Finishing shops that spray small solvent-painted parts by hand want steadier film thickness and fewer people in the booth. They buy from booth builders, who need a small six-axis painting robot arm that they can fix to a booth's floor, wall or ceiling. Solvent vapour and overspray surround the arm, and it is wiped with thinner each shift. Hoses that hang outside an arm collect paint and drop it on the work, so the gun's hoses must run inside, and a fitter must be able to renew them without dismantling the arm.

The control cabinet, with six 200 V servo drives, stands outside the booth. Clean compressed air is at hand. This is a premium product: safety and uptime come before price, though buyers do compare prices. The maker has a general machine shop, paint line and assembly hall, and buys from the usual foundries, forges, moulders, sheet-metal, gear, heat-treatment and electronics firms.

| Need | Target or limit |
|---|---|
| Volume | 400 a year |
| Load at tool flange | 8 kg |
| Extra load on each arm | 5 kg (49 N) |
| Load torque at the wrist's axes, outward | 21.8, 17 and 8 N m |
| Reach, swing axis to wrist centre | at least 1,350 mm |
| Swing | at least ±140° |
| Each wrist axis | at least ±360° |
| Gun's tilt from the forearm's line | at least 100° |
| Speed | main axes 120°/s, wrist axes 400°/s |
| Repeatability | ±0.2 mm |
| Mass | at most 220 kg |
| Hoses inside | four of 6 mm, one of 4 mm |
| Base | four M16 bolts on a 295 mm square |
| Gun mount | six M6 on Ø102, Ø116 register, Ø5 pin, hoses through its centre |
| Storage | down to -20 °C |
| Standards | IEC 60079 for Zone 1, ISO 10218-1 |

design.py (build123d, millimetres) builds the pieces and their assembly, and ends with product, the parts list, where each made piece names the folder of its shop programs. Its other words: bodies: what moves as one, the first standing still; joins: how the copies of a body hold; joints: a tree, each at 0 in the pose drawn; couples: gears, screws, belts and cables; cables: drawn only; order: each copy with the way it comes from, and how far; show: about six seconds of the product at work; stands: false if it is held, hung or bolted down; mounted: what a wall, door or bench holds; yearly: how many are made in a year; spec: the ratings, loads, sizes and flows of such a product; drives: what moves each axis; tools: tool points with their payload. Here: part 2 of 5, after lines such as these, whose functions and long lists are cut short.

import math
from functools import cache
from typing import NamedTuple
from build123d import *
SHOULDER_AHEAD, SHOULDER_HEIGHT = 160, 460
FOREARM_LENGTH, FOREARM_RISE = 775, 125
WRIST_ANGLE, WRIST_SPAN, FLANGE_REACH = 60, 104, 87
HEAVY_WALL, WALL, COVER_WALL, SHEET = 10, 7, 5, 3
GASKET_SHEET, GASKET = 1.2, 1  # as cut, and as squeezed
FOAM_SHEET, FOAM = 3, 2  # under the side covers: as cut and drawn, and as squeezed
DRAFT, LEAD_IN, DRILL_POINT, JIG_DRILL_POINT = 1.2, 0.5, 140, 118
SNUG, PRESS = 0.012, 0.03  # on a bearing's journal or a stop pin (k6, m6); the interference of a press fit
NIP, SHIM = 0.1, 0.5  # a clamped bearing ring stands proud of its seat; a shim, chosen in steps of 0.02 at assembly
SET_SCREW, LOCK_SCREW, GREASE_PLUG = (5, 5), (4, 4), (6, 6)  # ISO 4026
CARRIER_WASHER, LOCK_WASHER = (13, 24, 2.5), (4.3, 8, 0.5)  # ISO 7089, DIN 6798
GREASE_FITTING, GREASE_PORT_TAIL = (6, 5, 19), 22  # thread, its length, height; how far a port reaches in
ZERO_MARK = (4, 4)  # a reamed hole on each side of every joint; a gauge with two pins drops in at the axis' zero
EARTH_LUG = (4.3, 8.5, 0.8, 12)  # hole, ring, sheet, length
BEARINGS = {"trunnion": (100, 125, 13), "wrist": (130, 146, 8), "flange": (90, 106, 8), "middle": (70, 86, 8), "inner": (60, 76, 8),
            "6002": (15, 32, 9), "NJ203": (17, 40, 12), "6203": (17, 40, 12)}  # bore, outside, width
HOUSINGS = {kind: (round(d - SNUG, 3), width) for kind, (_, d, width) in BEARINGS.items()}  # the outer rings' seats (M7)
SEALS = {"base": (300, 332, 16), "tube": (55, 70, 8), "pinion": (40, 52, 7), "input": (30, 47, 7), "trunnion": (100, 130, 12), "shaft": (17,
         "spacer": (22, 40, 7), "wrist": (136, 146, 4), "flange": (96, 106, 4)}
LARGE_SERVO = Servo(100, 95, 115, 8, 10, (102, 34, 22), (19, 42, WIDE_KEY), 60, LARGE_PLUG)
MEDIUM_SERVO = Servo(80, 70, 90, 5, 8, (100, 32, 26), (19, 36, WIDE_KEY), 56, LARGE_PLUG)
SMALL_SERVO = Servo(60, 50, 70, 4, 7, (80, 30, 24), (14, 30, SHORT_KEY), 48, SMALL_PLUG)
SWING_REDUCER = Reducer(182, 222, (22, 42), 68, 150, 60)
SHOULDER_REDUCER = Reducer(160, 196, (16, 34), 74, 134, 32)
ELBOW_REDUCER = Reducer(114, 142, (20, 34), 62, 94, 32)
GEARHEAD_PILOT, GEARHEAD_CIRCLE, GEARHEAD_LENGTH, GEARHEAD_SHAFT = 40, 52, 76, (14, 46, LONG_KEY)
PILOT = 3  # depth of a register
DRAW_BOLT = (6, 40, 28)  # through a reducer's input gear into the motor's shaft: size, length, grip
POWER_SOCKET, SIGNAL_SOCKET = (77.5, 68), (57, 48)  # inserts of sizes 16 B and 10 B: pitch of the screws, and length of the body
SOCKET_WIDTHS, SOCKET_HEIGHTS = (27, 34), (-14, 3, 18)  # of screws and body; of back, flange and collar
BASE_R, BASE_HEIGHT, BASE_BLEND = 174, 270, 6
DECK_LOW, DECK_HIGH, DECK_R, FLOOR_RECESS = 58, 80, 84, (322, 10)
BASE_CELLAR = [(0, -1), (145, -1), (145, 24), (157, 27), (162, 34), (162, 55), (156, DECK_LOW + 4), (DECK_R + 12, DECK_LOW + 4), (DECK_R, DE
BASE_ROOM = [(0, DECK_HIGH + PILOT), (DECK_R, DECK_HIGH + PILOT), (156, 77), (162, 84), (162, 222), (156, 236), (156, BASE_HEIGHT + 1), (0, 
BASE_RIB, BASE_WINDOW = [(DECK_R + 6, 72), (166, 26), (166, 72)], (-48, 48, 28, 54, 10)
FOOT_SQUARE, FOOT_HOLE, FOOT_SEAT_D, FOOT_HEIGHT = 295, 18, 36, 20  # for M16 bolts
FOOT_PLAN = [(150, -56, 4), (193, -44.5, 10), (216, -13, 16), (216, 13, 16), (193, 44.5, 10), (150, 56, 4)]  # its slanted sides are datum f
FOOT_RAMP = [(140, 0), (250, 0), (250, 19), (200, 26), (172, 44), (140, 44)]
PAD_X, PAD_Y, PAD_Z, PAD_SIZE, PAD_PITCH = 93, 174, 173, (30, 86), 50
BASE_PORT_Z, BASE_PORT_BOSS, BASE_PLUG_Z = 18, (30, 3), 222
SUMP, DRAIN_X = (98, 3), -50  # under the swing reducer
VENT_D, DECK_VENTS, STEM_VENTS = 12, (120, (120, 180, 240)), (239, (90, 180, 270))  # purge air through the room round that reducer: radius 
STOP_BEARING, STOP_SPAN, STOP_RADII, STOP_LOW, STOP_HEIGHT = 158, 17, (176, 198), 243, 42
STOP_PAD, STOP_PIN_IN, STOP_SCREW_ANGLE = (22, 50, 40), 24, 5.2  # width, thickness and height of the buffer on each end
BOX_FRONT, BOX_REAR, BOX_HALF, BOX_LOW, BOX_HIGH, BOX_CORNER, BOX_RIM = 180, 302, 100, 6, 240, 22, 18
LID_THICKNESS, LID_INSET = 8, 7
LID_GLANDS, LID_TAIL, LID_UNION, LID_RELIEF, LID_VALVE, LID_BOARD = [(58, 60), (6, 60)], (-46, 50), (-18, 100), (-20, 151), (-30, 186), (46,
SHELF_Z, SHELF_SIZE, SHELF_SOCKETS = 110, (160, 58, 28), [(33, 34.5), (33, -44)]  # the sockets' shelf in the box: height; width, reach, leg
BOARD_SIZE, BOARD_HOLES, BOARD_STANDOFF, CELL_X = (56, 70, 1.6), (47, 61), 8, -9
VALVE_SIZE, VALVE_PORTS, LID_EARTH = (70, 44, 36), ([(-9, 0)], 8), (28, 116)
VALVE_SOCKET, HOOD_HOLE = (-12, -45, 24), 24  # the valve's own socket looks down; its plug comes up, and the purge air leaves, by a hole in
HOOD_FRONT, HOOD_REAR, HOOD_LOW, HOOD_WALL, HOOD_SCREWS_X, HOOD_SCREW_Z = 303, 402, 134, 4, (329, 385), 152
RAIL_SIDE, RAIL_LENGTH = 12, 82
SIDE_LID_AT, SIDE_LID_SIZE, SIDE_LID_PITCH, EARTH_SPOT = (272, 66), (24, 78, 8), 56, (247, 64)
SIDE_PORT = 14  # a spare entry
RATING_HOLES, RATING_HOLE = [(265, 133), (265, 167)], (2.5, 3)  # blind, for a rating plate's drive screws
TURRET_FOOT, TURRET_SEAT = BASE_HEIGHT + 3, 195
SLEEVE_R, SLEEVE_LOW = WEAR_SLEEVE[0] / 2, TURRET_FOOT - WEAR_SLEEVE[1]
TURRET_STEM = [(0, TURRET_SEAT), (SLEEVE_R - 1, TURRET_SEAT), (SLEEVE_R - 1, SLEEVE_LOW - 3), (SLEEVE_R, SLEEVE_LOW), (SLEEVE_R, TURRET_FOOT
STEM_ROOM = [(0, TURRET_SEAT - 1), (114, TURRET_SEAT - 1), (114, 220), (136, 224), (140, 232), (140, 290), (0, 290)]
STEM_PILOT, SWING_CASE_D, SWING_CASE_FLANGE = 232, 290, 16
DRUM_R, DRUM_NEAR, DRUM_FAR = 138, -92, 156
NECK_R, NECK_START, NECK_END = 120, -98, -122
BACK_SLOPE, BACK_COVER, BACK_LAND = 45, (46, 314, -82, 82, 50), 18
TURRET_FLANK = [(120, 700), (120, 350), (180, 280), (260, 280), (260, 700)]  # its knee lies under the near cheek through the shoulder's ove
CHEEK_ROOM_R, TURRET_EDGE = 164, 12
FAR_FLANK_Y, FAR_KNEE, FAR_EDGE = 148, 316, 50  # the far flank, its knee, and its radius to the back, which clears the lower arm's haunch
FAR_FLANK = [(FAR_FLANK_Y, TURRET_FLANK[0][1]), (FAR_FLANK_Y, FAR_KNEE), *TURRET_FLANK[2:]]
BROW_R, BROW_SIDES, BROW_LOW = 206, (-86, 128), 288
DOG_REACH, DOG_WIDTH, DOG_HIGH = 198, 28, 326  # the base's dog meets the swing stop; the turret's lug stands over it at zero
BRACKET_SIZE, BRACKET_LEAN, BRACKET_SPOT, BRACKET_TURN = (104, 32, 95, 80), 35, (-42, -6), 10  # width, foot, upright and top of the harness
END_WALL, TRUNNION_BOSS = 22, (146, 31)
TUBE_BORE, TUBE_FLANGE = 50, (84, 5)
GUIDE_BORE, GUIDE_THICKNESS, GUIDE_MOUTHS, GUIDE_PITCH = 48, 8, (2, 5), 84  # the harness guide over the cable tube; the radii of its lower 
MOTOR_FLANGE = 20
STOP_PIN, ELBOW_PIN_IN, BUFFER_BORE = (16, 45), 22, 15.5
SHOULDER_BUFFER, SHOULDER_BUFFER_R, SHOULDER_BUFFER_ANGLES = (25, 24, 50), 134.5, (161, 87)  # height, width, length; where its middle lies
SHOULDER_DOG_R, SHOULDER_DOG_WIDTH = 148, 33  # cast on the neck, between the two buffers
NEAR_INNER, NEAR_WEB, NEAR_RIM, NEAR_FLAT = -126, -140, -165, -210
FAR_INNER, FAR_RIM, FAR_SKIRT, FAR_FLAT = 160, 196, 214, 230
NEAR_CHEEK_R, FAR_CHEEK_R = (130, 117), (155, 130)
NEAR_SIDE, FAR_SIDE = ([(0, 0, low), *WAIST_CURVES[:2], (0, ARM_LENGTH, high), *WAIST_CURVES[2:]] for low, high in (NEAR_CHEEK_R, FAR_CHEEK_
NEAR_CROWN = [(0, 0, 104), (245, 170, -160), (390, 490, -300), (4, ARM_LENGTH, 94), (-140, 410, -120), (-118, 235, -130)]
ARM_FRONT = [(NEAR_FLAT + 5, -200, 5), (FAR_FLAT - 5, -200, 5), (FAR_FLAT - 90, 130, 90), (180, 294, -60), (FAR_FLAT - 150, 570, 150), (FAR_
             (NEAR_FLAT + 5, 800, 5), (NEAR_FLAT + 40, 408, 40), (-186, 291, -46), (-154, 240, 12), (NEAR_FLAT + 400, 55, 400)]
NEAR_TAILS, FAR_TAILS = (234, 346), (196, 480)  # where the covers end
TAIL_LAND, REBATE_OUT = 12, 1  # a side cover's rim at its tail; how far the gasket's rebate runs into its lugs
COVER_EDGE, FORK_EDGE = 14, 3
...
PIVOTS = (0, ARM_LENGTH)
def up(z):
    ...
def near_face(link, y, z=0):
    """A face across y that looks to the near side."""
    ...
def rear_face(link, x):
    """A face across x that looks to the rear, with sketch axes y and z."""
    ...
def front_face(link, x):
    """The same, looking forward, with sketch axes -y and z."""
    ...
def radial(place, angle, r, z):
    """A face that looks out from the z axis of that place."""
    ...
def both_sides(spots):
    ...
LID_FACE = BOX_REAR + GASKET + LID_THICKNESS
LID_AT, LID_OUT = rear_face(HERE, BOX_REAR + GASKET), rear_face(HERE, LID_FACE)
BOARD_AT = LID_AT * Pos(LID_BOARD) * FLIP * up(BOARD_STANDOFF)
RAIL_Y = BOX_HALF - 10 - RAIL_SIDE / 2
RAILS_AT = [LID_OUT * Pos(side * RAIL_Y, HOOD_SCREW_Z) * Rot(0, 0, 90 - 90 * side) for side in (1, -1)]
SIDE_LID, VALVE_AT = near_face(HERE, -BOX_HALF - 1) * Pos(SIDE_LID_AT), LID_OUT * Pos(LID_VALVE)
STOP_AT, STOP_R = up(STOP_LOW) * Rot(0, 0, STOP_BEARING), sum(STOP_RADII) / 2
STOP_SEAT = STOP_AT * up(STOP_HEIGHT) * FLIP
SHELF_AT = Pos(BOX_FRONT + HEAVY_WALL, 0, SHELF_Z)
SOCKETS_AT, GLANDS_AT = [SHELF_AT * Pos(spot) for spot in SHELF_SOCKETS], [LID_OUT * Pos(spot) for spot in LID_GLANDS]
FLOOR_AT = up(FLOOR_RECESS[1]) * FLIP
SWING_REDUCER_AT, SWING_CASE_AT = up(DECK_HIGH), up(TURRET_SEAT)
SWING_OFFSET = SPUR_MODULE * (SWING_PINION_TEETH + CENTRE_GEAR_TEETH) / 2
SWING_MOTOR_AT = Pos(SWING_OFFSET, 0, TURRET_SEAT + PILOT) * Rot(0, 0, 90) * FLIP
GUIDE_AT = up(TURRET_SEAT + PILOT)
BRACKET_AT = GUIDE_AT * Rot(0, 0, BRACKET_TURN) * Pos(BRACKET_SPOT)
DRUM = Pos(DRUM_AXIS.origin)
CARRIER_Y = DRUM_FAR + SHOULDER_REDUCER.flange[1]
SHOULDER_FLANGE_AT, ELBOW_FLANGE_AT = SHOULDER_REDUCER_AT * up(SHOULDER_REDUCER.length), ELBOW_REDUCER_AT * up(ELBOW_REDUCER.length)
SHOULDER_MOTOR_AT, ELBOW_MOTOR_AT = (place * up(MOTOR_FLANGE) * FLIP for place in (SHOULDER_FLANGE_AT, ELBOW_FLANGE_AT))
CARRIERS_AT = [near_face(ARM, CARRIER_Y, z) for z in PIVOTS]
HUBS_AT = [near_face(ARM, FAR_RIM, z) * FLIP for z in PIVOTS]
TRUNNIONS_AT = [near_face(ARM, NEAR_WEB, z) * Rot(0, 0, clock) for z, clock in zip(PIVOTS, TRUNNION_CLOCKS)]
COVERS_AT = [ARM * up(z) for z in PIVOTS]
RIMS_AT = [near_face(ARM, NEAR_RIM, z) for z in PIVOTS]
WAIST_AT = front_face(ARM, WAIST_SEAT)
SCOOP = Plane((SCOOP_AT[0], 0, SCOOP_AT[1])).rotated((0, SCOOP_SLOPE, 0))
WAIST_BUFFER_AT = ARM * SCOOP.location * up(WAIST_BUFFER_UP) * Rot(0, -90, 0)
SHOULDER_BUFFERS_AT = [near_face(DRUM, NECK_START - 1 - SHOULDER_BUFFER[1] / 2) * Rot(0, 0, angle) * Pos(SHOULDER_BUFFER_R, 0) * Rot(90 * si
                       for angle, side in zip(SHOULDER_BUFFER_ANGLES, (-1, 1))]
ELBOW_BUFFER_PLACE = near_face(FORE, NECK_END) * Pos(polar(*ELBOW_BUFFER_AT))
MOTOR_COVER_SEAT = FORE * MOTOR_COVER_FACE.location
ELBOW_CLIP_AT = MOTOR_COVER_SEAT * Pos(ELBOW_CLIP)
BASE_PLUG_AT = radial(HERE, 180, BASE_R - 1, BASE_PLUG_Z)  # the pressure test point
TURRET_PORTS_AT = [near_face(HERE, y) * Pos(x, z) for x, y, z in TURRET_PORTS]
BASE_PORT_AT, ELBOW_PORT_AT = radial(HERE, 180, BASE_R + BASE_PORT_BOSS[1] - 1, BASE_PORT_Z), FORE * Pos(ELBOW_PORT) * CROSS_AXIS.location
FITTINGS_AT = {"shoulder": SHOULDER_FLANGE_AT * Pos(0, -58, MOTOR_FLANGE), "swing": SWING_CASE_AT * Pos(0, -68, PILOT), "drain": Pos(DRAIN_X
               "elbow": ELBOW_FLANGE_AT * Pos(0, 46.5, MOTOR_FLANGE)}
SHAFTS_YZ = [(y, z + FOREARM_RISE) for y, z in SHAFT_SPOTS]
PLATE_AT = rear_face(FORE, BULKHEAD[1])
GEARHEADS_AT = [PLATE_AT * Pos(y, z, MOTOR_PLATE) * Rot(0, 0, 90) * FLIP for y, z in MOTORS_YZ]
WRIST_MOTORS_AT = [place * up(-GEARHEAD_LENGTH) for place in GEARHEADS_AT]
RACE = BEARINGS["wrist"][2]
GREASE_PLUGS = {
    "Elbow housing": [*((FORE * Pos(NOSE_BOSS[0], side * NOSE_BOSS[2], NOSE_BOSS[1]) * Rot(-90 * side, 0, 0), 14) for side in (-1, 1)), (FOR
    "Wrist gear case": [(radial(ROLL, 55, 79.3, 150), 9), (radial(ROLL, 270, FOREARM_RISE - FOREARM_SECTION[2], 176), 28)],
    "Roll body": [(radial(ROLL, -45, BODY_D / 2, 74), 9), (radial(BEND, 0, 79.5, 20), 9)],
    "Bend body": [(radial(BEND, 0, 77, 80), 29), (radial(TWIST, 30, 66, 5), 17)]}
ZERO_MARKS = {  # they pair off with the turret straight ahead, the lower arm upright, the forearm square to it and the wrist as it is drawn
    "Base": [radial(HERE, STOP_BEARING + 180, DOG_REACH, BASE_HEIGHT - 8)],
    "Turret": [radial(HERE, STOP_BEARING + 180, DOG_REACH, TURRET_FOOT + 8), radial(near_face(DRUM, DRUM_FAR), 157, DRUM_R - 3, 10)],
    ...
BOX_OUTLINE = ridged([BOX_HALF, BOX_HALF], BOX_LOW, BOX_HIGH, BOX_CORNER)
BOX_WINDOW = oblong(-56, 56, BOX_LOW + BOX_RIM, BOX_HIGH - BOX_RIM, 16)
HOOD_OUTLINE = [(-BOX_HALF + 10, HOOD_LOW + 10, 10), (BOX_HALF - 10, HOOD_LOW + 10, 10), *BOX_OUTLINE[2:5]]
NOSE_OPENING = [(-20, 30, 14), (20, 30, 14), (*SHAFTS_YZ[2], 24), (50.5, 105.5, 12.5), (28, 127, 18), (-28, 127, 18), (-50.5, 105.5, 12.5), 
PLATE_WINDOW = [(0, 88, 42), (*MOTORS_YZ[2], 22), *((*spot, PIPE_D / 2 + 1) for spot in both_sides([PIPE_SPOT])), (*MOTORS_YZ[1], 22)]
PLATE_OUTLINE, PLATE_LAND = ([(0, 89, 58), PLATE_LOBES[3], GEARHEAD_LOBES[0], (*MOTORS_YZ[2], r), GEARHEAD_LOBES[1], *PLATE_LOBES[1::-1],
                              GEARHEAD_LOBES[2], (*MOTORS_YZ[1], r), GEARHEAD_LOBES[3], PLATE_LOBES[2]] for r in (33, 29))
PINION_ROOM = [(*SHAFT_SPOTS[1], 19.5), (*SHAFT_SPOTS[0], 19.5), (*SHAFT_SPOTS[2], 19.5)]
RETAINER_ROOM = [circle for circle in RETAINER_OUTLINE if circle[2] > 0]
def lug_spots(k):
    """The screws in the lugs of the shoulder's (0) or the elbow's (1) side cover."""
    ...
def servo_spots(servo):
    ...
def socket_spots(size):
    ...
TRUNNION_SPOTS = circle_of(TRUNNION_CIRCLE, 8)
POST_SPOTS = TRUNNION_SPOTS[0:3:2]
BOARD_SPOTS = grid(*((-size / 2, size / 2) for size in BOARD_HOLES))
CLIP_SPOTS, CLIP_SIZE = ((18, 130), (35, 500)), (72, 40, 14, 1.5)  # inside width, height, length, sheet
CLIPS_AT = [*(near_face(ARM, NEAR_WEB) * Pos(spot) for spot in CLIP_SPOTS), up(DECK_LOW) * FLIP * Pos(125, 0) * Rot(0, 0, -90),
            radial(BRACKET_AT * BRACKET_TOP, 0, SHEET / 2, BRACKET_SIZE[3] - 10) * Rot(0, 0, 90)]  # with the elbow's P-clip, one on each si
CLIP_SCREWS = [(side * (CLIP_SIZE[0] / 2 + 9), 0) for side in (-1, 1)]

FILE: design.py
EARTH_STUDS = {  # each seat is bare metal, masked from the paint
    "lid": (LID_AT * Pos(LID_EARTH) * Rot(0, 0, -90) * FLIP, "Connector lid-1"),
    "arm": (TRUNNIONS_AT[0] * Rot(0, 0, 112.5) * Pos(TRUNNION_CIRCLE / 2, 0, TRUNNION_FLANGE[1]) * Rot(0, 0, 180), "Trunnion-1"),
    "box": (rear_face(HERE, BOX_FRONT + HEAVY_WALL) * Pos(76, 58) * Rot(0, 0, 150), "Connection box-1"),
    "base": (Pos(52, 52, DECK_LOW) * FLIP, "Base-1")}

# Every screw and plug, and the preload nut, goes in with medium thread locker, which also seals the holes that pass a wall; bearing rings that nothing
# clamps take retaining compound, and the metal faces of a pressurised or greased room take flange sealant
BOLTS = {
    "bottom plate": Bolting(FLOOR_AT, circle_of(306, 8, 22.5), 5, 12, GASKET + SHEET),
    "cable tube": Bolting(up(DECK_LOW) * FLIP, circle_of(71, 4), 5, 12, TUBE_FLANGE[1]),
    "swing carrier": Bolting(SWING_REDUCER_AT * FLIP, circle_of(118, 8, 22.5), 12, 40, DECK_HIGH - DECK_LOW + CARRIER_WASHER[2]),
    "swing reducer": Bolting(SWING_REDUCER_AT * up(SWING_REDUCER.flange[1]) * FLIP, circle_of(203, 8, 22.5), 10, 35, 20),
    "swing motor": Bolting(SWING_MOTOR_AT * FLIP, servo_spots(LARGE_SERVO), 8, 25, LARGE_SERVO.flange),
    "swing case": Bolting(SWING_CASE_AT * FLIP, [polar(130, 40 * k) for k in range(1, 9)], 10, 30, SWING_CASE_FLANGE, [(-130, 0)]),
    "turret bracket": Bolting(BRACKET_AT, grid([10 - BRACKET_SIZE[1]], (-30, 30)), 5, 12, SHEET),
    "turret guide": Bolting(GUIDE_AT, circle_of(GUIDE_PITCH, 2, 90), 4, 16, GUIDE_THICKNESS),
    "turret cover": Bolting(TURRET_BACK.location, [*grid((96, 180, 264), (-73, 73)), (55, 0), (305, 0)], 5, 12, GASKET + SHEET),
    "swing stop": Bolting(STOP_SEAT, [polar(STOP_R, side * STOP_SCREW_ANGLE) for side in (-1, 1)], 10, 50, 30),
    "box": Bolting(rear_face(HERE, BOX_FRONT), grid((-70, 70), (BOX_LOW + 30, 123, BOX_HIGH - 30)), 6, 20, HEAVY_WALL),
    "lid": Bolting(rear_face(HERE, BOX_REAR), [*grid((-87, 87), (34, 118, 212)), *grid((-34, 34), (BOX_LOW + 13, BOX_HIGH - 13))], 4, 16, GASKET + LID_THICKNESS),
    "side lid": Bolting(SIDE_LID, [(0, -SIDE_LID_PITCH / 2), (0, SIDE_LID_PITCH / 2)], 4, 12, GASKET + 4),
    "earth": Bolting(near_face(HERE, -BOX_HALF - 1), [EARTH_SPOT], 6, 12, 2),
    **{f"{name} earth": Bolting(place, [(0, 0)], 4, 8, EARTH_LUG[2] + LOCK_WASHER[2]) for name, (place, _) in EARTH_STUDS.items()},
    "shelf": Bolting(rear_face(SHELF_AT, 0), both_sides([(SHELF_SIZE[0] / 2 - 12, 9 - SHELF_SIZE[2])]), 5, 10, SHEET),
    "power socket": Bolting(SOCKETS_AT[0], socket_spots(POWER_SOCKET), 3, 6, SOCKET_HEIGHTS[1]),
    "signal socket": Bolting(SOCKETS_AT[1], socket_spots(SIGNAL_SOCKET), 3, 6, SOCKET_HEIGHTS[1]),
    "valve": Bolting(VALVE_AT, [(-28, 0), (28, 0)], 4, 12, GASKET + 5),
    "board": Bolting(BOARD_AT, BOARD_SPOTS, 3, 6, BOARD_SIZE[2]),
    "rails": Bolting(LID_OUT * Rot(0, 180, 0), both_sides([(RAIL_Y, HOOD_SCREW_Z)]), 4, 12, 3.5),
    **{f"hood {k}": Bolting(rail * Pos(RAIL_SIDE / 2, 0) * Rot(0, 90, 0), [(LID_FACE - x, 0) for x in HOOD_SCREWS_X], 4, 12, 4) for k, rail in enumerate(RAILS_AT)},
    "shoulder reducer": Bolting(near_face(DRUM, DRUM_FAR) * FLIP, circle_of(179, 12, 15), 8, 30, 18),
    "shoulder flange": Bolting(SHOULDER_FLANGE_AT, circle_of(147, 4), 6, 30, MOTOR_FLANGE),
    "shoulder motor": Bolting(SHOULDER_MOTOR_AT * FLIP, servo_spots(LARGE_SERVO), 8, 25, LARGE_SERVO.flange),
    "shoulder input": Bolting(SHOULDER_MOTOR_AT * up(LARGE_SERVO.shaft[1]), [(0, 0)], *DRAW_BOLT),
    "shoulder carrier": Bolting(CARRIERS_AT[0] * FLIP, circle_of(100, 8, 22.5), 12, 35, FAR_RIM + HUB_FLANGE - CARRIER_Y),
    "shoulder hub": Bolting(HUBS_AT[0], circle_of(SHOULDER_HUB.circle, 12, 15), 8, 25, HUB_FLANGE, [(SHOULDER_HUB.circle / 2, 0)]),
    "elbow reducer": Bolting(near_face(FORE, DRUM_FAR) * FLIP, circle_of(129, 12, 15), 6, 25, 14),
    "elbow flange": Bolting(ELBOW_FLANGE_AT, circle_of(104, 4, 20), 4, 30, MOTOR_FLANGE),
    "elbow motor": Bolting(ELBOW_MOTOR_AT * FLIP, servo_spots(MEDIUM_SERVO), 5, 16, MEDIUM_SERVO.flange),
    "elbow input": Bolting(ELBOW_MOTOR_AT * up(MEDIUM_SERVO.shaft[1]), [(0, 0)], *DRAW_BOLT),
    "elbow carrier": Bolting(CARRIERS_AT[1] * FLIP, circle_of(66, 6), 10, 35, FAR_RIM + HUB_FLANGE - CARRIER_Y),
    "elbow hub": Bolting(HUBS_AT[1], circle_of(ELBOW_HUB.circle, 8, 22.5), 8, 20, HUB_FLANGE - 5, [(ELBOW_HUB.circle / 2, 0)]),
    **{f"trunnion {k}": Bolting(TRUNNIONS_AT[k], [s for s in TRUNNION_SPOTS if s not in POST_SPOTS], 6, 20, TRUNNION_FLANGE[1]) for k in (0, 1)},
    **{f"cover lugs {k}": Bolting(RIMS_AT[k], lug_spots(k), 6, 16, 7) for k in (0, 1)},
    **{f"cover posts {k}": Bolting(TRUNNIONS_AT[k] * up(TRUNNION_FLANGE[1] + POST_LENGTH), POST_SPOTS, 5, 12, 5) for k in (0, 1)},
    **{f"far cover {k}": Bolting(HUBS_AT[k], [polar(FAR_CHEEK_R[k] - NOTCH_INSET, -angle) for angle in NOTCH_ANGLES[k]], 5, 16, 7) for k in (0, 1)},
    **{f"clip {k}": Bolting(place, CLIP_SCREWS, 4, 8, CLIP_SIZE[3]) for k, place in enumerate(CLIPS_AT)},
    "shoulder stop": Bolting(near_face(ARM, NEAR_INNER), [polar(EAR_SCREWS[0], angle) for angle in EAR_SCREWS[1]], 8, 35, 24),
    **{f"shoulder buffer {k}": Bolting(place, [(0, 0)], 6, 20, 8) for k, place in enumerate(SHOULDER_BUFFERS_AT)},
    "waist cover": Bolting(WAIST_AT, WAIST_SCREWS, 4, 12, 4.5),
    "motor cover": Bolting(MOTOR_COVER_SEAT, MOTOR_COVER_SCREWS, 5, 16, 7),
    "elbow clip": Bolting(ELBOW_CLIP_AT, [(0, 0)], 6, 12, P_CLIP[2]),
    "motor plate": Bolting(PLATE_AT, both_sides(PLATE_SCREWS), 6, 25, MOTOR_PLATE, PLATE_DOWELS),
    **{f"gearhead {k}": Bolting(GEARHEADS_AT[k], circle_of(GEARHEAD_CIRCLE, 4, 45), 5, 16, 6.5) for k in range(3)},
    **{f"wrist motor {k}": Bolting(WRIST_MOTORS_AT[k] * FLIP, servo_spots(SMALL_SERVO), 4, 16, SMALL_SERVO.flange) for k in range(3)},
    "forearm root": Bolting(front_face(FORE, NOSE_X), both_sides(ROOT_SCREWS), 6, 30, FOREARM_FLANGE, ROOT_DOWELS),
    "forearm tip": Bolting(rear_face(FORE, FOREARM_END), both_sides(TIP_SCREWS), 6, 25, FOREARM_FLANGE, TIP_DOWELS),
    "retainer": Bolting(ROLL * up(PINION_SEAT), RETAINER_SCREWS, 4, 12, SHEET),
    "roll gear": Bolting(ROLL * up(ROLL_BEARING + RACE - NIP), circle_of(WRIST_CIRCLE, 8, 22.5), 4, 16, CLAMP_RING + NIP, [(WRIST_CIRCLE / 2, 0)]),
    "bend gear": Bolting(BEND * up(BEND_BEARING + NIP) * FLIP, circle_of(WRIST_CIRCLE, 8, 22.5), 4, 16, BEND_BEARING + NIP - OUTER_BACK, [(WRIST_CIRCLE / 2, 0)]),
    "clamp ring": Bolting(TWIST * up(TWIST_BEARING + RACE - NIP), circle_of(CLAMP_CIRCLE, 6), 4, 16, CLAMP_RING + NIP),
    "tool flange": Bolting(TWIST * up(TWIST_END), circle_of(FLANGE_CIRCLE, 6, 30), 5, 12, FLANGE_REACH - TOOL_RECESS[1] - TWIST_END, [(FLANGE_CIRCLE / 2, 0)]),
}


def threaded(at, place, size, depth):
    """One tapped hole for a stud, plug or fitting that stands at "at", in a piece that stands at "place"."""
    return Holes(Plane(place.inverse() * at), [(0, 0)], size, depth, "tap")


def set_screw_at(bore, z):
    """Where the top of a hub's set screw lies, a quarter turn from the key."""
    return Plane((0, bore / 2 + SET_SCREW[1], z), (1, 0, 0), (0, 1, 0)).location


def spot_face(at, place, d, depth):
    return Holes(Plane(place.inverse() * at).offset(depth), [(0, 0)], d, depth, "flat")


def service_holes(name, place=HERE):
    """The zero marks and the grease plugs' holes of a piece that stands at that place."""
    return [*(Holes(Plane(place.inverse() * at), [(0, 0)], *ZERO_MARK, "pin") for at in ZERO_MARKS[name]),
            *(threaded(at, place, GREASE_PLUG[0], wall + 2) for at, wall in GREASE_PLUGS.get(name, []))]


# ================================================================ Base and connection box
def base_skin():
    with BuildPart() as skin:
        Cylinder(BASE_R, BASE_HEIGHT, align=(Align.CENTER, Align.CENTER, Align.MIN))
        foot = prism(belt(FOOT_PLAN), Plane.XY, 0, 50) & across(polygon(FOOT_RAMP), -60, 60)
        with PolarLocations(0, 4, 45):
            add(foot)
        for x, side in grid((-PAD_X, PAD_X), (-1, 1)):  # hoisting pads
            pad = oblong(x - PAD_SIZE[0] / 2, x + PAD_SIZE[0] / 2, PAD_Z - PAD_SIZE[1] / 2, PAD_Z + PAD_SIZE[1] / 2, 7)
            block = drafted(belt(pad, -5), side_plane(side * (PAD_Y - 55)), -side * 55, 5)
            add(block.fillet(3, block.edges().group_by(Axis.Y)[-(side > 0)]))
        dog = prism(belt(oblong(BASE_R - 6, DOG_REACH, -DOG_WIDTH / 2, DOG_WIDTH / 2, 2)), Plane.XY, BOX_HIGH - HEAVY_WALL / 2, BASE_HEIGHT)
        add(Rot(0, 0, STOP_BEARING + 180) * dog - slab((BOX_FRONT - 1, BOX_REAR), (-BOX_HALF, 0), (0, STOP_LOW)))  # the dog stands on the box's neck, and clears the box
        fillet(creases(skin.part, lambda p: abs(math.hypot(p.X, p.Y) - BASE_R) < 0.01 and 1 < p.Z < BASE_HEIGHT - 1, 10), BASE_BLEND)
        add(prism(belt(BOX_OUTLINE), Plane.YZ, BASE_R - 50, BOX_FRONT))
        d, height = BASE_PORT_BOSS
        add(spun([(0, 1), (d / 2 - height, 1), (d / 2 + 1, -height), (0, -height)], Plane(BASE_PORT_AT)))
    return skin.part


def base_casting():
    with BuildPart() as base:
        add(base_skin())
        add([spun(BASE_CELLAR), spun(BASE_ROOM)], mode=Mode.SUBTRACT)
        with PolarLocations(0, 6, 30):
            add(across(polygon(BASE_RIB), -4, 4))
        add([rod(14, Plane(CLIPS_AT[2]), -8, 0, spot) for spot in CLIP_SCREWS])
        hollow = prism(belt(BOX_OUTLINE, 10), Plane.YZ, BASE_R - 50, BOX_FRONT) - rod(2 * BASE_R, Plane.XY, 0, BASE_HEIGHT)
        bosses = [prism(belt([(y, z, 9), (1.5 * y, z, 9)]), Plane.YZ, 0, BOX_FRONT) for y, z in BOLTS["box"].spots]
        add(hollow - bosses, mode=Mode.SUBTRACT)
        add(prism(belt(oblong(*BASE_WINDOW)), Plane.YZ, BASE_R - 30, BOX_FRONT), mode=Mode.SUBTRACT)
    return base.part


FOOT_SPOTS = grid(*[(-FOOT_SQUARE / 2, FOOT_SQUARE / 2)] * 2)
BASE_CUTS = [
    Seat(Plane(FLIP), [FLOOR_RECESS]),
    Seat(Plane(up(BASE_HEIGHT)), [SEALS["base"][1:]]),
    Seat(Plane(up(DECK_HIGH + PILOT)), [(SWING_REDUCER.carrier_d, PILOT), (SUMP[0], PILOT + SUMP[1])]),
    Seat(Plane(up(DECK_LOW) * FLIP), [(SEALS["tube"][0], DECK_HIGH - DECK_LOW + 0.5)]),
    Holes(Plane(up(FOOT_HEIGHT + 14)), FOOT_SPOTS, FOOT_SEAT_D, 14, "flat"),
    Holes(Plane(up(FOOT_HEIGHT + 14)), FOOT_SPOTS, FOOT_HOLE, FOOT_HEIGHT + 14.3, "flat"),
    *(Holes(Plane((0, side * PAD_Y, PAD_Z), (1, 0, 0), (0, side, 0)), grid((-PAD_X, PAD_X), (-PAD_PITCH / 2, PAD_PITCH / 2)), 10, 18, "tap") for side in (-1, 1)),
    *(cut for at, depth in ((BASE_PORT_AT, 34), (BASE_PLUG_AT, 20)) for cut in (spot_face(at, HERE, 16, 2), threaded(at, HERE, 10, depth))),
    threaded(FITTINGS_AT["drain"], HERE, GREASE_FITTING[0], DECK_HIGH - DECK_LOW),
    Holes(Plane(up(DECK_LOW) * FLIP), [polar(DECK_VENTS[0], angle) for angle in DECK_VENTS[1]], VENT_D, DECK_HIGH + PILOT - DECK_LOW),
    *BOLTS["bottom plate"].tapped(), *BOLTS["cable tube"].tapped(), *BOLTS["swing carrier"].passing(), *BOLTS["box"].tapped(), *BOLTS["clip 2"].tapped(),
    *BOLTS["base earth"].tapped(), *service_holes("Base")]


def make_base():
    with BuildPart() as base:
        add(base_casting())
        machine(BASE_CUTS)
    return base.part


def box_skin():
    with BuildPart() as skin:
        extrude(Plane.YZ.offset(BOX_FRONT + GASKET) * belt(BOX_OUTLINE), BOX_REAR - BOX_FRONT - GASKET, (1, 0, 0))
        x, z = SIDE_LID_AT
        pad = [(*EARTH_SPOT, 12), (x, z - SIDE_LID_PITCH / 2, 16), (x, z + SIDE_LID_PITCH / 2, 16)]
        add(drafted(belt(pad, -1), side_plane(1 - BOX_HALF), 2, 20))
    return skin.part


BOX_CUTS = [*BOLTS["box"].passing(from_face=True), *BOLTS["lid"].tapped(), *BOLTS["side lid"].tapped(through=8), *BOLTS["earth"].tapped(through=8),
            Holes(Plane(SIDE_LID), [(0, 0)], SIDE_PORT, 9), Holes(side_plane(-BOX_HALF), RATING_HOLES, *RATING_HOLE),
            threaded(BOLTS["box earth"].face * up(GASKET - HEAVY_WALL) * FLIP, HERE, BOLTS["box earth"].size, HEAVY_WALL + 1),
            *(threaded(BOLTS["shelf"].face * Pos(u, v, GASKET - HEAVY_WALL) * FLIP, HERE, BOLTS["shelf"].size, HEAVY_WALL + 1) for u, v in BOLTS["shelf"].spots)]


def box_casting():
    with BuildPart() as box:
        add(box_skin())
        add(prism(belt(BOX_OUTLINE, 6), Plane.YZ, BOX_FRONT + BOLTS["box"].grip, BOX_REAR - 14), mode=Mode.SUBTRACT)
        add(prism(belt(BOX_OUTLINE, BOX_RIM), Plane.YZ, BOX_REAR - 15, BOX_REAR), mode=Mode.SUBTRACT)
        add(prism(belt(BOX_WINDOW), Plane.YZ, BOX_FRONT, BOX_FRONT + 20), mode=Mode.SUBTRACT)
    return box.part


def make_connection_box():
    with BuildPart() as box:
        add(box_casting())
        machine(BOX_CUTS)
    return box.part


def hood_skin(inset=0):
    with BuildPart() as skin:
        add(drafted(belt(HOOD_OUTLINE, inset), Plane.YZ.offset(HOOD_FRONT), HOOD_REAR - HOOD_FRONT - inset))
        fillet(skin.edges().group_by(Axis.X)[-1], 7 - inset)
    return skin.part


def hood_casting():
    with BuildPart() as hood:
        add(hood_skin())
        add(hood_skin(HOOD_WALL), mode=Mode.SUBTRACT)
        add(slab((0, LID_FACE + 1), (5 - BOX_HALF, BOX_HALF - 5), (0, HOOD_SCREW_Z)), mode=Mode.SUBTRACT)  # passes the lid
        add([rod(14, joint.plane(HERE), 0, 7.5, spot) for joint in (BOLTS["hood 0"], BOLTS["hood 1"]) for spot in joint.spots])
    return hood.part

HOOD_CUTS = [*(cut for k in (0, 1) for cut in BOLTS[f"hood {k}"].passing(sink=6)),
             Holes(Plane(Pos(LID_FACE + GASKET + VALVE_SOCKET[2], LID_VALVE[0] + VALVE_SOCKET[0], HOOD_LOW) * FLIP), [(0, 0)], HOOD_HOLE, HOOD_WALL + 2, "flat")]


def make_valve_hood():
    with BuildPart() as hood:
        add(hood_casting())
        machine(HOOD_CUTS)
    return hood.part


# ================================================================ Turret
def turret_skin(inset=0):
    """The turret above the base; with an inset, the room in it."""
    drum, neck, slope = DRUM_R - inset, NECK_R - inset, math.tan(math.radians(DRAFT))
    with BuildPart() as skin:
        add(rod(2 * (BASE_R - inset), Plane.XY, TURRET_FOOT + 1.5 * inset, SHOULDER_HEIGHT + DRUM_R))
        if not inset:
            add(rod(2 * BROW_R, Plane.XY, BROW_LOW, SHOULDER_HEIGHT) & slab((-BROW_R - 1, -100), BROW_SIDES, (0, 500)))
        split(bisect_by=TURRET_BACK.offset(-inset - 2), keep=Keep.BOTTOM)
        add(TURRET_BACK * slab((-300, 0), (-200, 200), (-DRUM_R, 10)), mode=Mode.SUBTRACT)
        for side, outline in ((-1, TURRET_FLANK), (1, FAR_FLANK)):
            flank = [(side * (y - inset * 1.2), z) for y, z in outline]
            add(prism(polygon(flank), Plane.YZ, -400, 400), mode=Mode.SUBTRACT)
        corner = slab((0, 400), (0, FAR_EDGE - inset), (0, FAR_EDGE + 1)) - rod(2 * (FAR_EDGE - inset), Plane.YZ, 0, 400)
        add(TURRET_BACK * Pos(0, FAR_FLANK_Y - FAR_EDGE - 0.2 * inset, -2 - FAR_EDGE) * corner, mode=Mode.SUBTRACT)
        add(spun([(0, NECK_START + 3 + inset), (CHEEK_ROOM_R + inset, NECK_START + 3 + inset), (CHEEK_ROOM_R + inset + 8, -200), (0, -200)], DRUM_AXIS), mode=Mode.SUBTRACT)
        far, near = (DRUM_FAR - END_WALL / 2, NECK_END + inset) if inset else (DRUM_FAR, NECK_END)
        add(spun([(0, far), (drum - far * slope, far), (drum, 0), (drum + DRUM_NEAR * slope, DRUM_NEAR + inset), (neck + 1, NECK_START + inset), (neck, near), (0, near)], DRUM_AXIS))
        if not inset:
            fillet(creases(skin.part, lambda p: p.X > -20 and p.Z > TURRET_FOOT + 1), TURRET_EDGE)
            fillet(creases(skin.part, lambda p: abs(math.hypot(p.X, p.Y) - BROW_R) < 0.1 and BROW_SIDES[0] + 1 < p.Y < BROW_SIDES[1] - 1 and p.Z > BROW_LOW + 1), TURRET_EDGE)
    return skin.part


def trunnion_seat(place):
    """The seat of a trunnion's seal, and that of its bearing behind it, in the clean air."""
    (_, seal_d, seal_width), (d, width) = SEALS["trunnion"], HOUSINGS["trunnion"]
    return Seat(Plane(near_face(place, NECK_END)), [(seal_d, 1 + seal_width), (d, 2 + seal_width + width), (round(d) - 7, TRUNNION_BOSS[1] + 1)])


def shoulder_dog():
    """The shoulder's stop meets a buffer on either end of it."""
    with BuildPart() as dog:
        add(DRUM * across(belt(sector(NECK_R - 6, SHOULDER_DOG_R, *SHOULDER_BUFFER_ANGLES[::-1], 3)), NECK_END + 1, NECK_END + 1 + SHOULDER_DOG_WIDTH))
        add([at * slab((-50, 50), (-50, 50), (0, SHOULDER_BUFFER[2])) for at in SHOULDER_BUFFERS_AT], mode=Mode.SUBTRACT)
        fillet(dog.edges().filter_by(GeomType.CIRCLE).group_by(SortBy.RADIUS)[-1], 2)
    return dog.part


def turret_outside():
    with BuildPart() as turret:
        add(turret_skin())
        add(shoulder_dog())
        add(spun(TURRET_STEM))
        add(prism(belt(oblong(*BACK_COVER), -1), TURRET_BACK, -6, 0))
        dog = polygon([(BASE_R - 5, TURRET_FOOT), (DOG_REACH, TURRET_FOOT), (DOG_REACH - 4, DOG_HIGH - 14), (BASE_R - 16, DOG_HIGH + 14), (BASE_R - 16, DOG_HIGH)])
        add(Rot(0, 0, STOP_BEARING + 180) * across(dog, -DOG_WIDTH / 2, DOG_WIDTH / 2))
        add([spun([(0, 0), (10, 0), (13, -20), (0, -20)], Plane(at)) for at in TURRET_PORTS_AT])
        add(prism(belt(sector(BASE_R - 4, STOP_RADII[1] + 2, -STOP_SPAN / 2 - 1, STOP_SPAN / 2 + 1, 3)), Plane(STOP_AT), STOP_HEIGHT, BROW_LOW + 1 - STOP_LOW))  # the swing stop's seat
    return turret.part


def turret_casting():
    with BuildPart() as room:
        add(turret_skin(HEAVY_WALL))
        add(spun(STEM_ROOM))
        half = LARGE_SERVO.frame / 2 + 2
        add(prism(belt(oblong(0, SWING_OFFSET + half, -half, half, 11)), Plane.XY, STEM_ROOM[0][1], STEM_ROOM[-1][1]))  # the swing motor lifts out through it
        add(rod(SHOULDER_REDUCER.flange_d + 6, DRUM_AXIS, DRUM_FAR - END_WALL, DRUM_FAR), mode=Mode.SUBTRACT)
        add(rod(TRUNNION_BOSS[0], DRUM_AXIS, NECK_END, NECK_END + TRUNNION_BOSS[1]), mode=Mode.SUBTRACT)
        add(prism(belt(oblong(*BACK_COVER), 1), TURRET_BACK, -15, 0), mode=Mode.SUBTRACT)
        add(prism(belt(oblong(*BACK_COVER), BACK_LAND), TURRET_BACK, -18, 1))
    return turret_outside() - room.part


TURRET_JIGGED = [*(Holes(Plane(radial(HERE, angle, SLEEVE_R, STEM_VENTS[0])), [(0, 0)], VENT_D, HEAVY_WALL) for angle in STEM_VENTS[1]),
                 *BOLTS["shoulder buffer 0"].tapped(), *BOLTS["shoulder buffer 1"].tapped(), *service_holes("Turret")]
TURRET_CUTS = [
    Seat(Plane(SWING_CASE_AT * FLIP), [(STEM_PILOT, PILOT + 1)]),
    Seat(DRUM_AXIS.offset(DRUM_FAR), [(SHOULDER_REDUCER.pilot, END_WALL + 1)]),
    trunnion_seat(DRUM),
    *(threaded(at, HERE, 10, 24) for at in TURRET_PORTS_AT), *TURRET_JIGGED,
    Holes(Plane(STOP_SEAT), [(STOP_R, 0)], STOP_PIN[0] - PRESS, STOP_PIN_IN, "ream"), *BOLTS["swing stop"].tapped(),
    *BOLTS["swing case"].tapped(), *BOLTS["shoulder reducer"].tapped(), *BOLTS["turret cover"].tapped()]


def make_turret():
    with BuildPart() as turret:
        add(turret_casting())
        machine(TURRET_CUTS)
    return turret.part


# ================================================================ Lower arm and its covers
def arm_front(inset=0):
    return prism(belt(ARM_FRONT, inset), Plane.YZ, -300, 300)


def lugs(k):
    """The outlines of the cover's lugs round the shoulder (0) or the elbow (1), about that axis."""
    r = NEAR_CHEEK_R[k]
    return [[(*polar(r - 5, first - 8), 3), (*polar(r + LUG_OUT, first), LUG_R), (*polar(r + LUG_OUT, last), LUG_R), (*polar(r - 5, last + 8), 3)] for first, last in COVER_LUGS[k]]


def arm_block(inset=0):
    """The arm as it leaves the sand, before the cores open its forks."""
    crown = -NEAR_RIM * math.tan(math.radians(DRAFT))
    with BuildPart() as block:
        add(drafted(belt(NEAR_SIDE, inset - crown), side_plane(0), -NEAR_RIM))
        add(drafted(belt(FAR_SIDE, inset - crown), side_plane(0), inset - FAR_RIM))
        add(arm_front(inset), mode=Mode.INTERSECT)
    return block.part


def arm_skin(inset=0):
    with BuildPart() as skin:
        add(arm_block(inset))
        for gap in (LOWER_GAP, UPPER_GAP):
            add(prism(belt(gap, -inset), Plane.YZ, -300, 300), mode=Mode.SUBTRACT)
        add(BACK_AT_OVERRUN * prism(belt(LOWER_RELIEF, -inset), Plane.YZ, 0, 400), mode=Mode.SUBTRACT)
        add(SCOOP * Pos(-SCOOP_R, 0) * Rot(0, 0, 180) * rod(2 * (SCOOP_R + inset), Plane.XY, -40, 160) & slab((-200, 200), (-SCOOP_HALF - inset, SCOOP_HALF + inset), (0, 600)), mode=Mode.SUBTRACT)
        if not inset:
            fillet(creases(skin.part, lambda p: NEAR_INNER - 1 < p.Y < FAR_INNER + 1), FORK_EDGE)
    return skin.part


def lower_arm_casting():
    with BuildPart() as room:
        add(arm_skin(HEAVY_WALL))
        for z, hub, clip in zip(PIVOTS, (SHOULDER_HUB, ELBOW_HUB), CLIP_SPOTS):
            add(rod(hub.d, side_plane(FAR_RIM), 0, FAR_RIM - FAR_INNER, (0, z)), mode=Mode.SUBTRACT)
            add(rod(TRUNNION_FLANGE[0] + 4, side_plane(NEAR_INNER), 0, NEAR_INNER - NEAR_WEB, (0, z)), mode=Mode.SUBTRACT)
            add([rod(14, side_plane(NEAR_INNER), 0, NEAR_INNER - NEAR_WEB, (clip[0] + u, clip[1])) for u, _ in CLIP_SCREWS], mode=Mode.SUBTRACT)
        add([rod(18, BOLTS[joint].plane(ARM), FAR_INNER - FAR_RIM, 0, spot) for joint in ("far cover 0", "far cover 1") for spot in BOLTS[joint].spots], mode=Mode.SUBTRACT)
        add(slab((-200, 200), (NEAR_RIM - 1, NEAR_RIM + HEAVY_WALL), (NEAR_TAILS[0] - TAIL_LAND - 4, NEAR_TAILS[1] + TAIL_LAND)), mode=Mode.SUBTRACT)
        add(prism(belt(WAIST_COVER, -5), Plane.YZ, WAIST_SEAT - 10, WAIST_SEAT + 14), mode=Mode.SUBTRACT)
    with BuildPart() as arm:
        add(arm_skin())
        add(room.part, mode=Mode.SUBTRACT)
        for k, z in enumerate(PIVOTS):
            for n, lug in enumerate(lugs(k)):
                start = NEAR_RIM + LUG_HEIGHT if k and n < 2 else NEAR_INNER  # the elbow's buffer passes under its front lugs, and meets the rear one
                add(drafted(Pos(0, z) * belt(lug, -0.8), side_plane(start), start - NEAR_RIM))
        ear = sector(NEAR_CHEEK_R[0] - 4, EAR_R, *EAR_SPAN, 7)
        add(ruled(side_plane(NEAR_INNER) * belt(ear), side_plane(NEAR_RIM) * belt(ear, 1)))
    return arm.part


LOWER_ARM_CUTS = [
    *(Seat(Plane(ARM.inverse() * at), [(hub.spigot, FAR_RIM - FAR_INNER + 0.5)]) for at, hub in zip(HUBS_AT, (SHOULDER_HUB, ELBOW_HUB))),
    *(Seat(Plane(ARM.inverse() * at), [(TRUNNION_PILOT, NEAR_INNER - NEAR_WEB + 0.5)]) for at in TRUNNIONS_AT),
    *(Holes(Plane(ARM.inverse() * at), TRUNNION_SPOTS, 6, NEAR_INNER - NEAR_WEB + 3, "tap") for at in TRUNNIONS_AT),
    *(cut for joint in ("shoulder hub", "elbow hub", "cover lugs 0", "far cover 0", "far cover 1", "waist cover", "clip 0", "clip 1") for cut in BOLTS[joint].tapped(ARM)),
    *BOLTS["cover lugs 1"].tapped(ARM, through=LUG_HEIGHT), *BOLTS["shoulder stop"].passing(ARM, sink=15), threaded(WAIST_BUFFER_AT * up(1), ARM, WAIST_BUFFER_STUD[0], HEAVY_WALL + 4),
    *service_holes("Lower arm", ARM)]
WAIST_RECESS = [(u, v, r + 1) for u, v, r in WAIST_COVER if r > 0]


def make_lower_arm():
    seat = Plane(front_face(HERE, WAIST_SEAT))
    with BuildPart() as arm:
        add(lower_arm_casting())
        add(prism(belt(WAIST_RECESS), seat, 0, 10), mode=Mode.SUBTRACT)
        add(prism(belt(oblong(*HAND_HOLE)), seat, -15, 1), mode=Mode.SUBTRACT)
        machine(LOWER_ARM_CUTS)
    return arm.part


def beyond_tail(k, tail):
    """All that lies past a cover's tail, toward the other axis."""
    return slab((-300, 300), (-300, 300), (tail, -300 if k else 900))


def side_dome(k, inset=0):
    """The near cover of shoulder (0) or elbow (1), about that axis; with an inset, the room under it."""
    crown = ruled(side_plane(NEAR_RIM) * belt(NEAR_SIDE, inset * 1.4), side_plane(NEAR_FLAT - 1) * belt(NEAR_CROWN, inset * 1.4))
    body = ((crown - beyond_tail(k, NEAR_TAILS[k])) & arm_front(inset)).solid()
    body = body.fillet(COVER_EDGE - inset, creases(body, lambda p: p.Y < NEAR_RIM - 2 and abs(p.Z - NEAR_TAILS[k]) > 1))
    return up(-PIVOTS[k]) * (body - beyond_tail(k, NEAR_TAILS[k] + (2 * k - 1) * TAIL_LAND) if inset else body)


def side_cover_casting(k):
    posts = BOLTS[f"cover posts {k}"]
    with BuildPart() as cover:
        add(side_dome(k))
        for lug in lugs(k):
            add(drafted(belt(lug), side_plane(NEAR_RIM), LUG_HEIGHT, 3))
        add(side_dome(k, COVER_WALL), mode=Mode.SUBTRACT)
        add([posts.plane(COVERS_AT[k]) * Pos(spot) * spun([(0, 0), (9, 0), (11, 9), (0, 9)]) for spot in posts.spots])
    return cover.part


SIDE_COVER_CUTS = [[*BOLTS[f"cover lugs {k}"].passing(COVERS_AT[k], sink=20), *BOLTS[f"cover posts {k}"].passing(COVERS_AT[k], sink=7)] for k in (0, 1)]


@cache
def side_cover(k):
    """Its lugs and bosses seat metal on metal, so that the depth of the rim's rebate sets the gasket's squeeze."""
    with BuildPart() as cover:
        add(side_cover_casting(k))
        add(up(-PIVOTS[k]) * across(belt(NEAR_SIDE, -REBATE_OUT), NEAR_RIM + 1, NEAR_RIM - FOAM), mode=Mode.SUBTRACT)
        machine(SIDE_COVER_CUTS[k])
    return cover.part


def make_shoulder_side_cover():
    return side_cover(0)


def make_elbow_side_cover():
    return side_cover(1)


def hub_dome(k, inset=0):
    """The far cover of shoulder (0) or elbow (1), about that axis; with an inset, the room under it."""
    crown = ruled(*(side_plane(y) * belt(FAR_SIDE, step + inset * 1.2) for y, step in ((FAR_RIM, 0), (FAR_SKIRT, 1), (FAR_FLAT + 1, 13))))
    return up(-PIVOTS[k]) * ((crown - beyond_tail(k, FAR_TAILS[k] + (2 * k - 1) * inset)) & arm_front(inset))


def hub_cover_casting(k):
    screws = BOLTS[f"far cover {k}"]
    with BuildPart() as cover:
        add(hub_dome(k))
        bosses = [screws.plane(COVERS_AT[k]) * Pos(spot) * spun([(0, -1), (NOTCH_D / 2 + 4, -1), (NOTCH_D / 2 + 6, 40), (0, 40)]) for spot in screws.spots]
        add(hub_dome(k, COVER_WALL) - bosses, mode=Mode.SUBTRACT)
    return cover.part


HUB_COVER_CUTS = [BOLTS[f"far cover {k}"].passing(COVERS_AT[k], sink=FAR_FLAT - FAR_RIM - 7, sink_d=NOTCH_D) for k in (0, 1)]


def hub_cover(k):
    with BuildPart() as cover:
        add(hub_cover_casting(k))
        machine(HUB_COVER_CUTS[k])
    return cover.part


def make_shoulder_hub_cover():
    return hub_cover(0)


def make_elbow_hub_cover():
    return hub_cover(1)


# ================================================================ Elbow housing and forearm
@cache
def elbow_skin(inset=0):
    with BuildPart() as skin:
        for side in (-1, 1):
            add(drafted(belt(ELBOW_SIDE, inset), side_plane(0), side * (ELBOW_HALF + 5)))
        add(lofted(ELBOW_ROWS, inset, smooth=True), mode=Mode.INTERSECT)
        if not inset:
            fillet(creases(skin.part, lambda p: p.X > NOSE_X + 1), 5)
    return skin.part


def cover_bosses(d, start, end, taper=0):
    """The bosses of the motor cover's screws, each reaching out into the wall."""
    outlines = [[(u, v, d / 2), (u + 30 * (abs(v) < 50), v * (1 if abs(v) < 50 else 1.5), d / 2)] for u, v in MOTOR_COVER_SCREWS]
    return [ruled(MOTOR_COVER_FACE.offset(start) * belt(outline), MOTOR_COVER_FACE.offset(end) * belt(outline, -taper)) for outline in outlines]


def elbow_outside():
    with BuildPart() as housing:
        add(elbow_skin())
        split(bisect_by=MOTOR_COVER_FACE, keep=Keep.BOTTOM)
        add(spun([(0, NECK_END), (ELBOW_BOSS_R - 1, NECK_END), (ELBOW_BOSS_R, -90), (ELBOW_BOSS_R + 1, 90), (ELBOW_BOSS_R - 1, DRUM_FAR), (0, DRUM_FAR)], CROSS_AXIS))
        add(spun([(0, 0), (15, 0), (17, -12), (0, -12)], Plane(FORE.inverse() * ELBOW_BUFFER_PLACE)))
        dog = sector(*BUFFER_DOG, ELBOW_BUFFER_AT[1], 4)
        add(ruled(side_plane(NECK_END + 18) * belt(dog, -1), side_plane(NECK_END + 1.5) * belt(dog)))
        beads = [drafted(belt(CHEEK_BEAD), side_plane(side * (ELBOW_HALF - 18)), -side * 22) for side in (-1, 1)]
        add([bead & lofted(ELBOW_ROWS, -BEAD_HEIGHT, smooth=True) for bead in beads])
        x, z, half = NOSE_BOSS
        add(Pos(x, 0, z) * spun([(0, -half), (10, -half), (13, 0), (10, half), (0, half)], CROSS_AXIS))
        add(spun([(0, 0), (10, 0), (13, -6), (0, -6)], Plane(FORE.inverse() * ELBOW_PORT_AT)))
    return housing.part


def elbow_housing_casting():
    with BuildPart() as room:
        add(elbow_skin(WALL))
        add(rod(2 * (ELBOW_BOSS_R - WALL - 2), CROSS_AXIS, 80, DRUM_FAR - END_WALL + 2))
        add(rod(TRUNNION_BOSS[0], CROSS_AXIS, NECK_END, NECK_END + TRUNNION_BOSS[1]), mode=Mode.SUBTRACT)
        add(rod(2 * STOP_PIN[0], Plane(FORE.inverse() * ELBOW_BUFFER_PLACE), -ELBOW_PIN_IN - 7, 0), mode=Mode.SUBTRACT)
        add(slab((NOSE_X - 1, NOSE_X + END_WALL), (-200, 200), (-200, 300)), mode=Mode.SUBTRACT)
        add(slab((BULKHEAD[0], BULKHEAD[1] - 4), (-200, 200), (-200, 300)), mode=Mode.SUBTRACT)
        add(prism(belt(PLATE_LAND, 1), Plane.YZ, *BULKHEAD), mode=Mode.SUBTRACT)  # faced all round: the motor plate closes the pressurised room
        add(prism(belt(NOSE_OPENING), Plane.YZ, NOSE_X - 1, NOSE_X + END_WALL + 1))
        add(prism(belt(PLATE_WINDOW), Plane.YZ, BULKHEAD[0] - 1, BULKHEAD[1] + 1))
        add(cover_bosses(HOUSING_BOSS_D, -18, 1), mode=Mode.SUBTRACT)
        add(prism(belt([(u, 0, HOUSING_BOSS_D / 2) for u in (0, 40)]), Plane(FORE.inverse() * ELBOW_CLIP_AT), -18, 0), mode=Mode.SUBTRACT)
    return elbow_outside() - room.part


ELBOW_HOUSING_CUTS = [
    Seat(CROSS_AXIS.offset(DRUM_FAR), [(ELBOW_REDUCER.pilot, END_WALL)]),
    trunnion_seat(HERE),
    Holes(side_plane(NECK_END), [polar(*ELBOW_BUFFER_AT)], STOP_PIN[0] - PRESS, ELBOW_PIN_IN, "ream"),
    threaded(ELBOW_PORT_AT, FORE, 10, 13), *service_holes("Elbow housing", FORE),
    *(cut for joint in ("elbow reducer", "motor cover", "elbow clip", "forearm root") for cut in BOLTS[joint].tapped(FORE)),
    *BOLTS["motor plate"].tapped(FORE, through=BULKHEAD[1] - BULKHEAD[0])]


def make_elbow_housing():
    with BuildPart() as housing:
        add(elbow_housing_casting())
        machine(ELBOW_HOUSING_CUTS)
    return housing.part


def motor_cover_casting():
    onto_rim = (MOTOR_COVER_FACE.location * up(GASKET)).inverse()
    with BuildPart() as cover:
        add(onto_rim * elbow_skin())
        add(onto_rim * (elbow_skin(COVER_WALL + 1) - cover_bosses(COVER_BOSS_D, -5, 90, 4)), mode=Mode.SUBTRACT)
        split(bisect_by=Plane.XY)
    return cover.part


MOTOR_COVER_CUTS = BOLTS["motor cover"].passing(MOTOR_COVER_SEAT * up(GASKET), sink=72, from_face=True)


@cache
def make_motor_cover():
    with BuildPart() as cover:
        add(motor_cover_casting())
        machine(MOTOR_COVER_CUTS)
    return cover.part


def dome(profile, height):
    """A smooth body through (radius, x), about a line along x at that height."""
    with BuildPart() as body:
        with BuildSketch(Plane.XZ):
            with BuildLine():
                curve = Spline([(x, height - r) for r, x in profile])
                Polyline(*([curve @ 1] if profile[-1][0] else []), (profile[-1][1], height), (profile[0][1], height), curve @ 0)
            make_face()
        revolve(axis=Axis((0, 0, height), (1, 0, 0)))
    return body.part


def forearm_skin(inset=0):
    shrink = 1 - inset / CANOPY[0][0]
    with BuildPart() as skin:
        add(lofted(FOREARM_ROWS, inset))
        add(dome([(r * shrink, FOREARM_END + x * shrink) for r, x in CANOPY], FOREARM_RISE))  # the hoses rise into the wrist under it
    return skin.part


def forearm_casting():
    with BuildPart() as room:
        add(forearm_skin(WALL - 1))
        add(slab((NOSE_X - FOREARM_FLANGE + 2, NOSE_X + 1), (-100, 100), (-100, 200)), mode=Mode.SUBTRACT)
        add(slab((FOREARM_END - 1, FOREARM_END + 12), (-100, 100), (0, 28)), mode=Mode.SUBTRACT)
        add(prism(belt([(*SHAFTS_YZ[k], SHAFT_BOSS[0] / 2) for k in (1, 0, 2)]), Plane.YZ, NOSE_X - SHAFT_BOSS[1], NOSE_X), mode=Mode.SUBTRACT)
        for side in (-1, 1):
            for floor, outline in SCREW_POCKETS:
                backing = [(x + math.copysign(FOREARM_FLANGE, x + 400) * (abs(x + 404) > 70), z, r) for x, z, r in outline]
                add(across(belt(backing, -COVER_WALL), side * (floor - COVER_WALL), side * 100), mode=Mode.SUBTRACT)
    length, width, height = FOREARM_PAD
    with BuildPart() as forearm:
        add(forearm_skin())
        for x, side in grid(FOREARM_PADS, (-1, 1)):
            add(drafted(belt(oblong(x - length / 2, x + length / 2, FOREARM_SECTION[1] - 6, FOREARM_SECTION[1] + height, 3)), side_plane(0), side * width / 2))
        add([drafted(belt(oblong(*ROOT_PAD[:2], FOREARM_SECTION[1], ROOT_PAD[2], 3)), side_plane(0), side * width / 2) for side in (-1, 1)])
        add(room.part, mode=Mode.SUBTRACT)
    return forearm.part


SHAFT_SEAL_FLOOR = BEARINGS["6002"][2] + 1.5 + SEALS["shaft"][2]
FOREARM_CUTS = [
    Seat(Plane.YZ.offset(NOSE_X), [(HOUSINGS["6002"][0], HOUSINGS["6002"][1] + 0.5), (SEALS["shaft"][1], SHAFT_SEAL_FLOOR), (20, SHAFT_BOSS[1] + 1)], SHAFTS_YZ),  # these bearings float
    Seat(Plane.YZ.offset(NOSE_X), [(PIPE_D, FOREARM_FLANGE)], [PIPE_SPOT]),
    Holes(Plane(up(FOREARM_SECTION[1] + FOREARM_PAD[2])), grid(FOREARM_PADS, (-FOREARM_PAD_PITCH / 2, FOREARM_PAD_PITCH / 2)), 4, 7, "tap"),
    *BOLTS["forearm root"].passing(FORE, from_face=True), *BOLTS["forearm tip"].passing(FORE, from_face=True)]


def make_forearm():
    with BuildPart() as forearm:
        add(forearm_casting())
        for floor, outline in SCREW_POCKETS:
            add([across(belt(outline), side * floor, side * 100) for side in (-1, 1)], mode=Mode.SUBTRACT)
        machine(FOREARM_CUTS)
    return forearm.part


# ================================================================ Wrist castings: the origin is the crossing of axes 4 and 5
RACE_BORE, RACE_D = BEARINGS["wrist"][0], HOUSINGS["wrist"][0]
RACE_SHOULDER, SEAL_TRACK = RACE_D - 5, SEALS["wrist"][0]
CASE_MOUTH = Turned(steps(ROLL_BEARING + 0.3, (BAND_THREAD[0], ROLL_BAND[1] - 2), (BAND_THREAD[0] - 2, CASE_DOME[0][1] + 2)),
                    steps(ROLL_BEARING + 0.3, (RACE_D, ROLL_BEARING + RACE), (RACE_SHOULDER, CASE_DOME[0][1] + 2)))
ROLL_END, BEND_START, BEND_END = ROLL_BEARING + RACE - NIP, BEND_BEARING + NIP, TWIST_BEARING + RACE - NIP
ROLL_SPIGOT = Turned([(BODY_D / 2 - 2, ROLL_BAND[0] - 10), *steps(ROLL_BAND[0] - 8, (BODY_D, ROLL_BAND[0] - 7), (BODY_D - 2, ROLL_BAND[0] - 1), (RACE_BORE + SNUG, ROLL_END))],
                     [(ROLL_PILOT / 2 + 2, ROLL_BAND[0] - 10), *steps(ROLL_BAND[0] - 8, (ROLL_PILOT, ROLL_END))])
BEND_MOUTH = Turned(steps(BEND_KNEE, (BODY_D + 2, BEND_BAND[0] - LEAD_IN), (BAND_THREAD[0] - 2, BEND_BEARING), (BAND_THREAD[0], BEND_BEARING + RACE - 0.3)),
                    steps(BEND_KNEE, (RACE_SHOULDER, BEND_BEARING), (RACE_D, BEND_BEARING + RACE - 0.3)))
BEND_SPIGOT = Turned(steps(BEND_START, (RACE_BORE + SNUG, BEND_BAND[1] + 1), (BODY_D + 2, BEND_BAND[1] + 6)), steps(BEND_START, (BEND_PILOT, BEND_BAND[1] + 6)))


def turned_end(end, plane, joined):
    """A casting's turned end; its face at z = joined lies in the casting, and has no lead-in."""
    square = [p for p in end.outside + end.inside[::-1] if p[1] == joined]
    points = [p for p in end.points() if abs(p[1] - joined) > LEAD_IN + 0.01]
    at = 0 if joined == end.outside[0][1] else next(k for k, p in enumerate(points) if p[0] <= end.inside[-1][0])
    return spun(points[:at] + (square if at else square[::-1]) + points[at:], plane)

def gear_case_skin():
    with BuildPart() as skin:
        add(prism(Pos(0, -FOREARM_RISE) * octagon(FOREARM_SECTION), ROLL_AXIS, CASE_DOME[0][1], CASE_END))
        add(across(polygon(CHIN), -100, 100), mode=Mode.SUBTRACT)
        fillet(creases(skin.part, lambda p: CASE_DOME[0][1] + 1 < p.X < CASE_END - 1), CASE_BLEND)
        add(dome(CASE_DOME, 0))
    return skin.part


def gear_case_casting():
    front, rear = CASE_WALL
    with BuildPart() as case:
        add(gear_case_skin())
        add(turned_end(CASE_MOUTH, ROLL_AXIS, CASE_MOUTH.outside[-1][1]))
        add(spun([(0, ROLL_BAND[1]), (RACE_SHOULDER / 2, ROLL_BAND[1]), (RACE_SHOULDER / 2, 160), (66, front - 5), (61, front), (0, front)], ROLL_AXIS), mode=Mode.SUBTRACT)
        add(prism(belt(PINION_ROOM), ROLL_AXIS, RING_GEARS[0] - 3, front), mode=Mode.SUBTRACT)
        add(spun([(0, rear), (42, rear), (39, CASE_END), (0, CASE_END)], ROLL_AXIS), mode=Mode.SUBTRACT)
        add(spun([(0, rear), (60, rear), (61, rear + 4), (50, 246), (38, 262), (0, 262)], ROLL_AXIS) & slab((0, 300), (-90, 90), (4, 90)), mode=Mode.SUBTRACT)
        add(prism(belt(RETAINER_ROOM, -1), ROLL_AXIS, PINION_SEAT, CASE_END), mode=Mode.SUBTRACT)
    return case.part
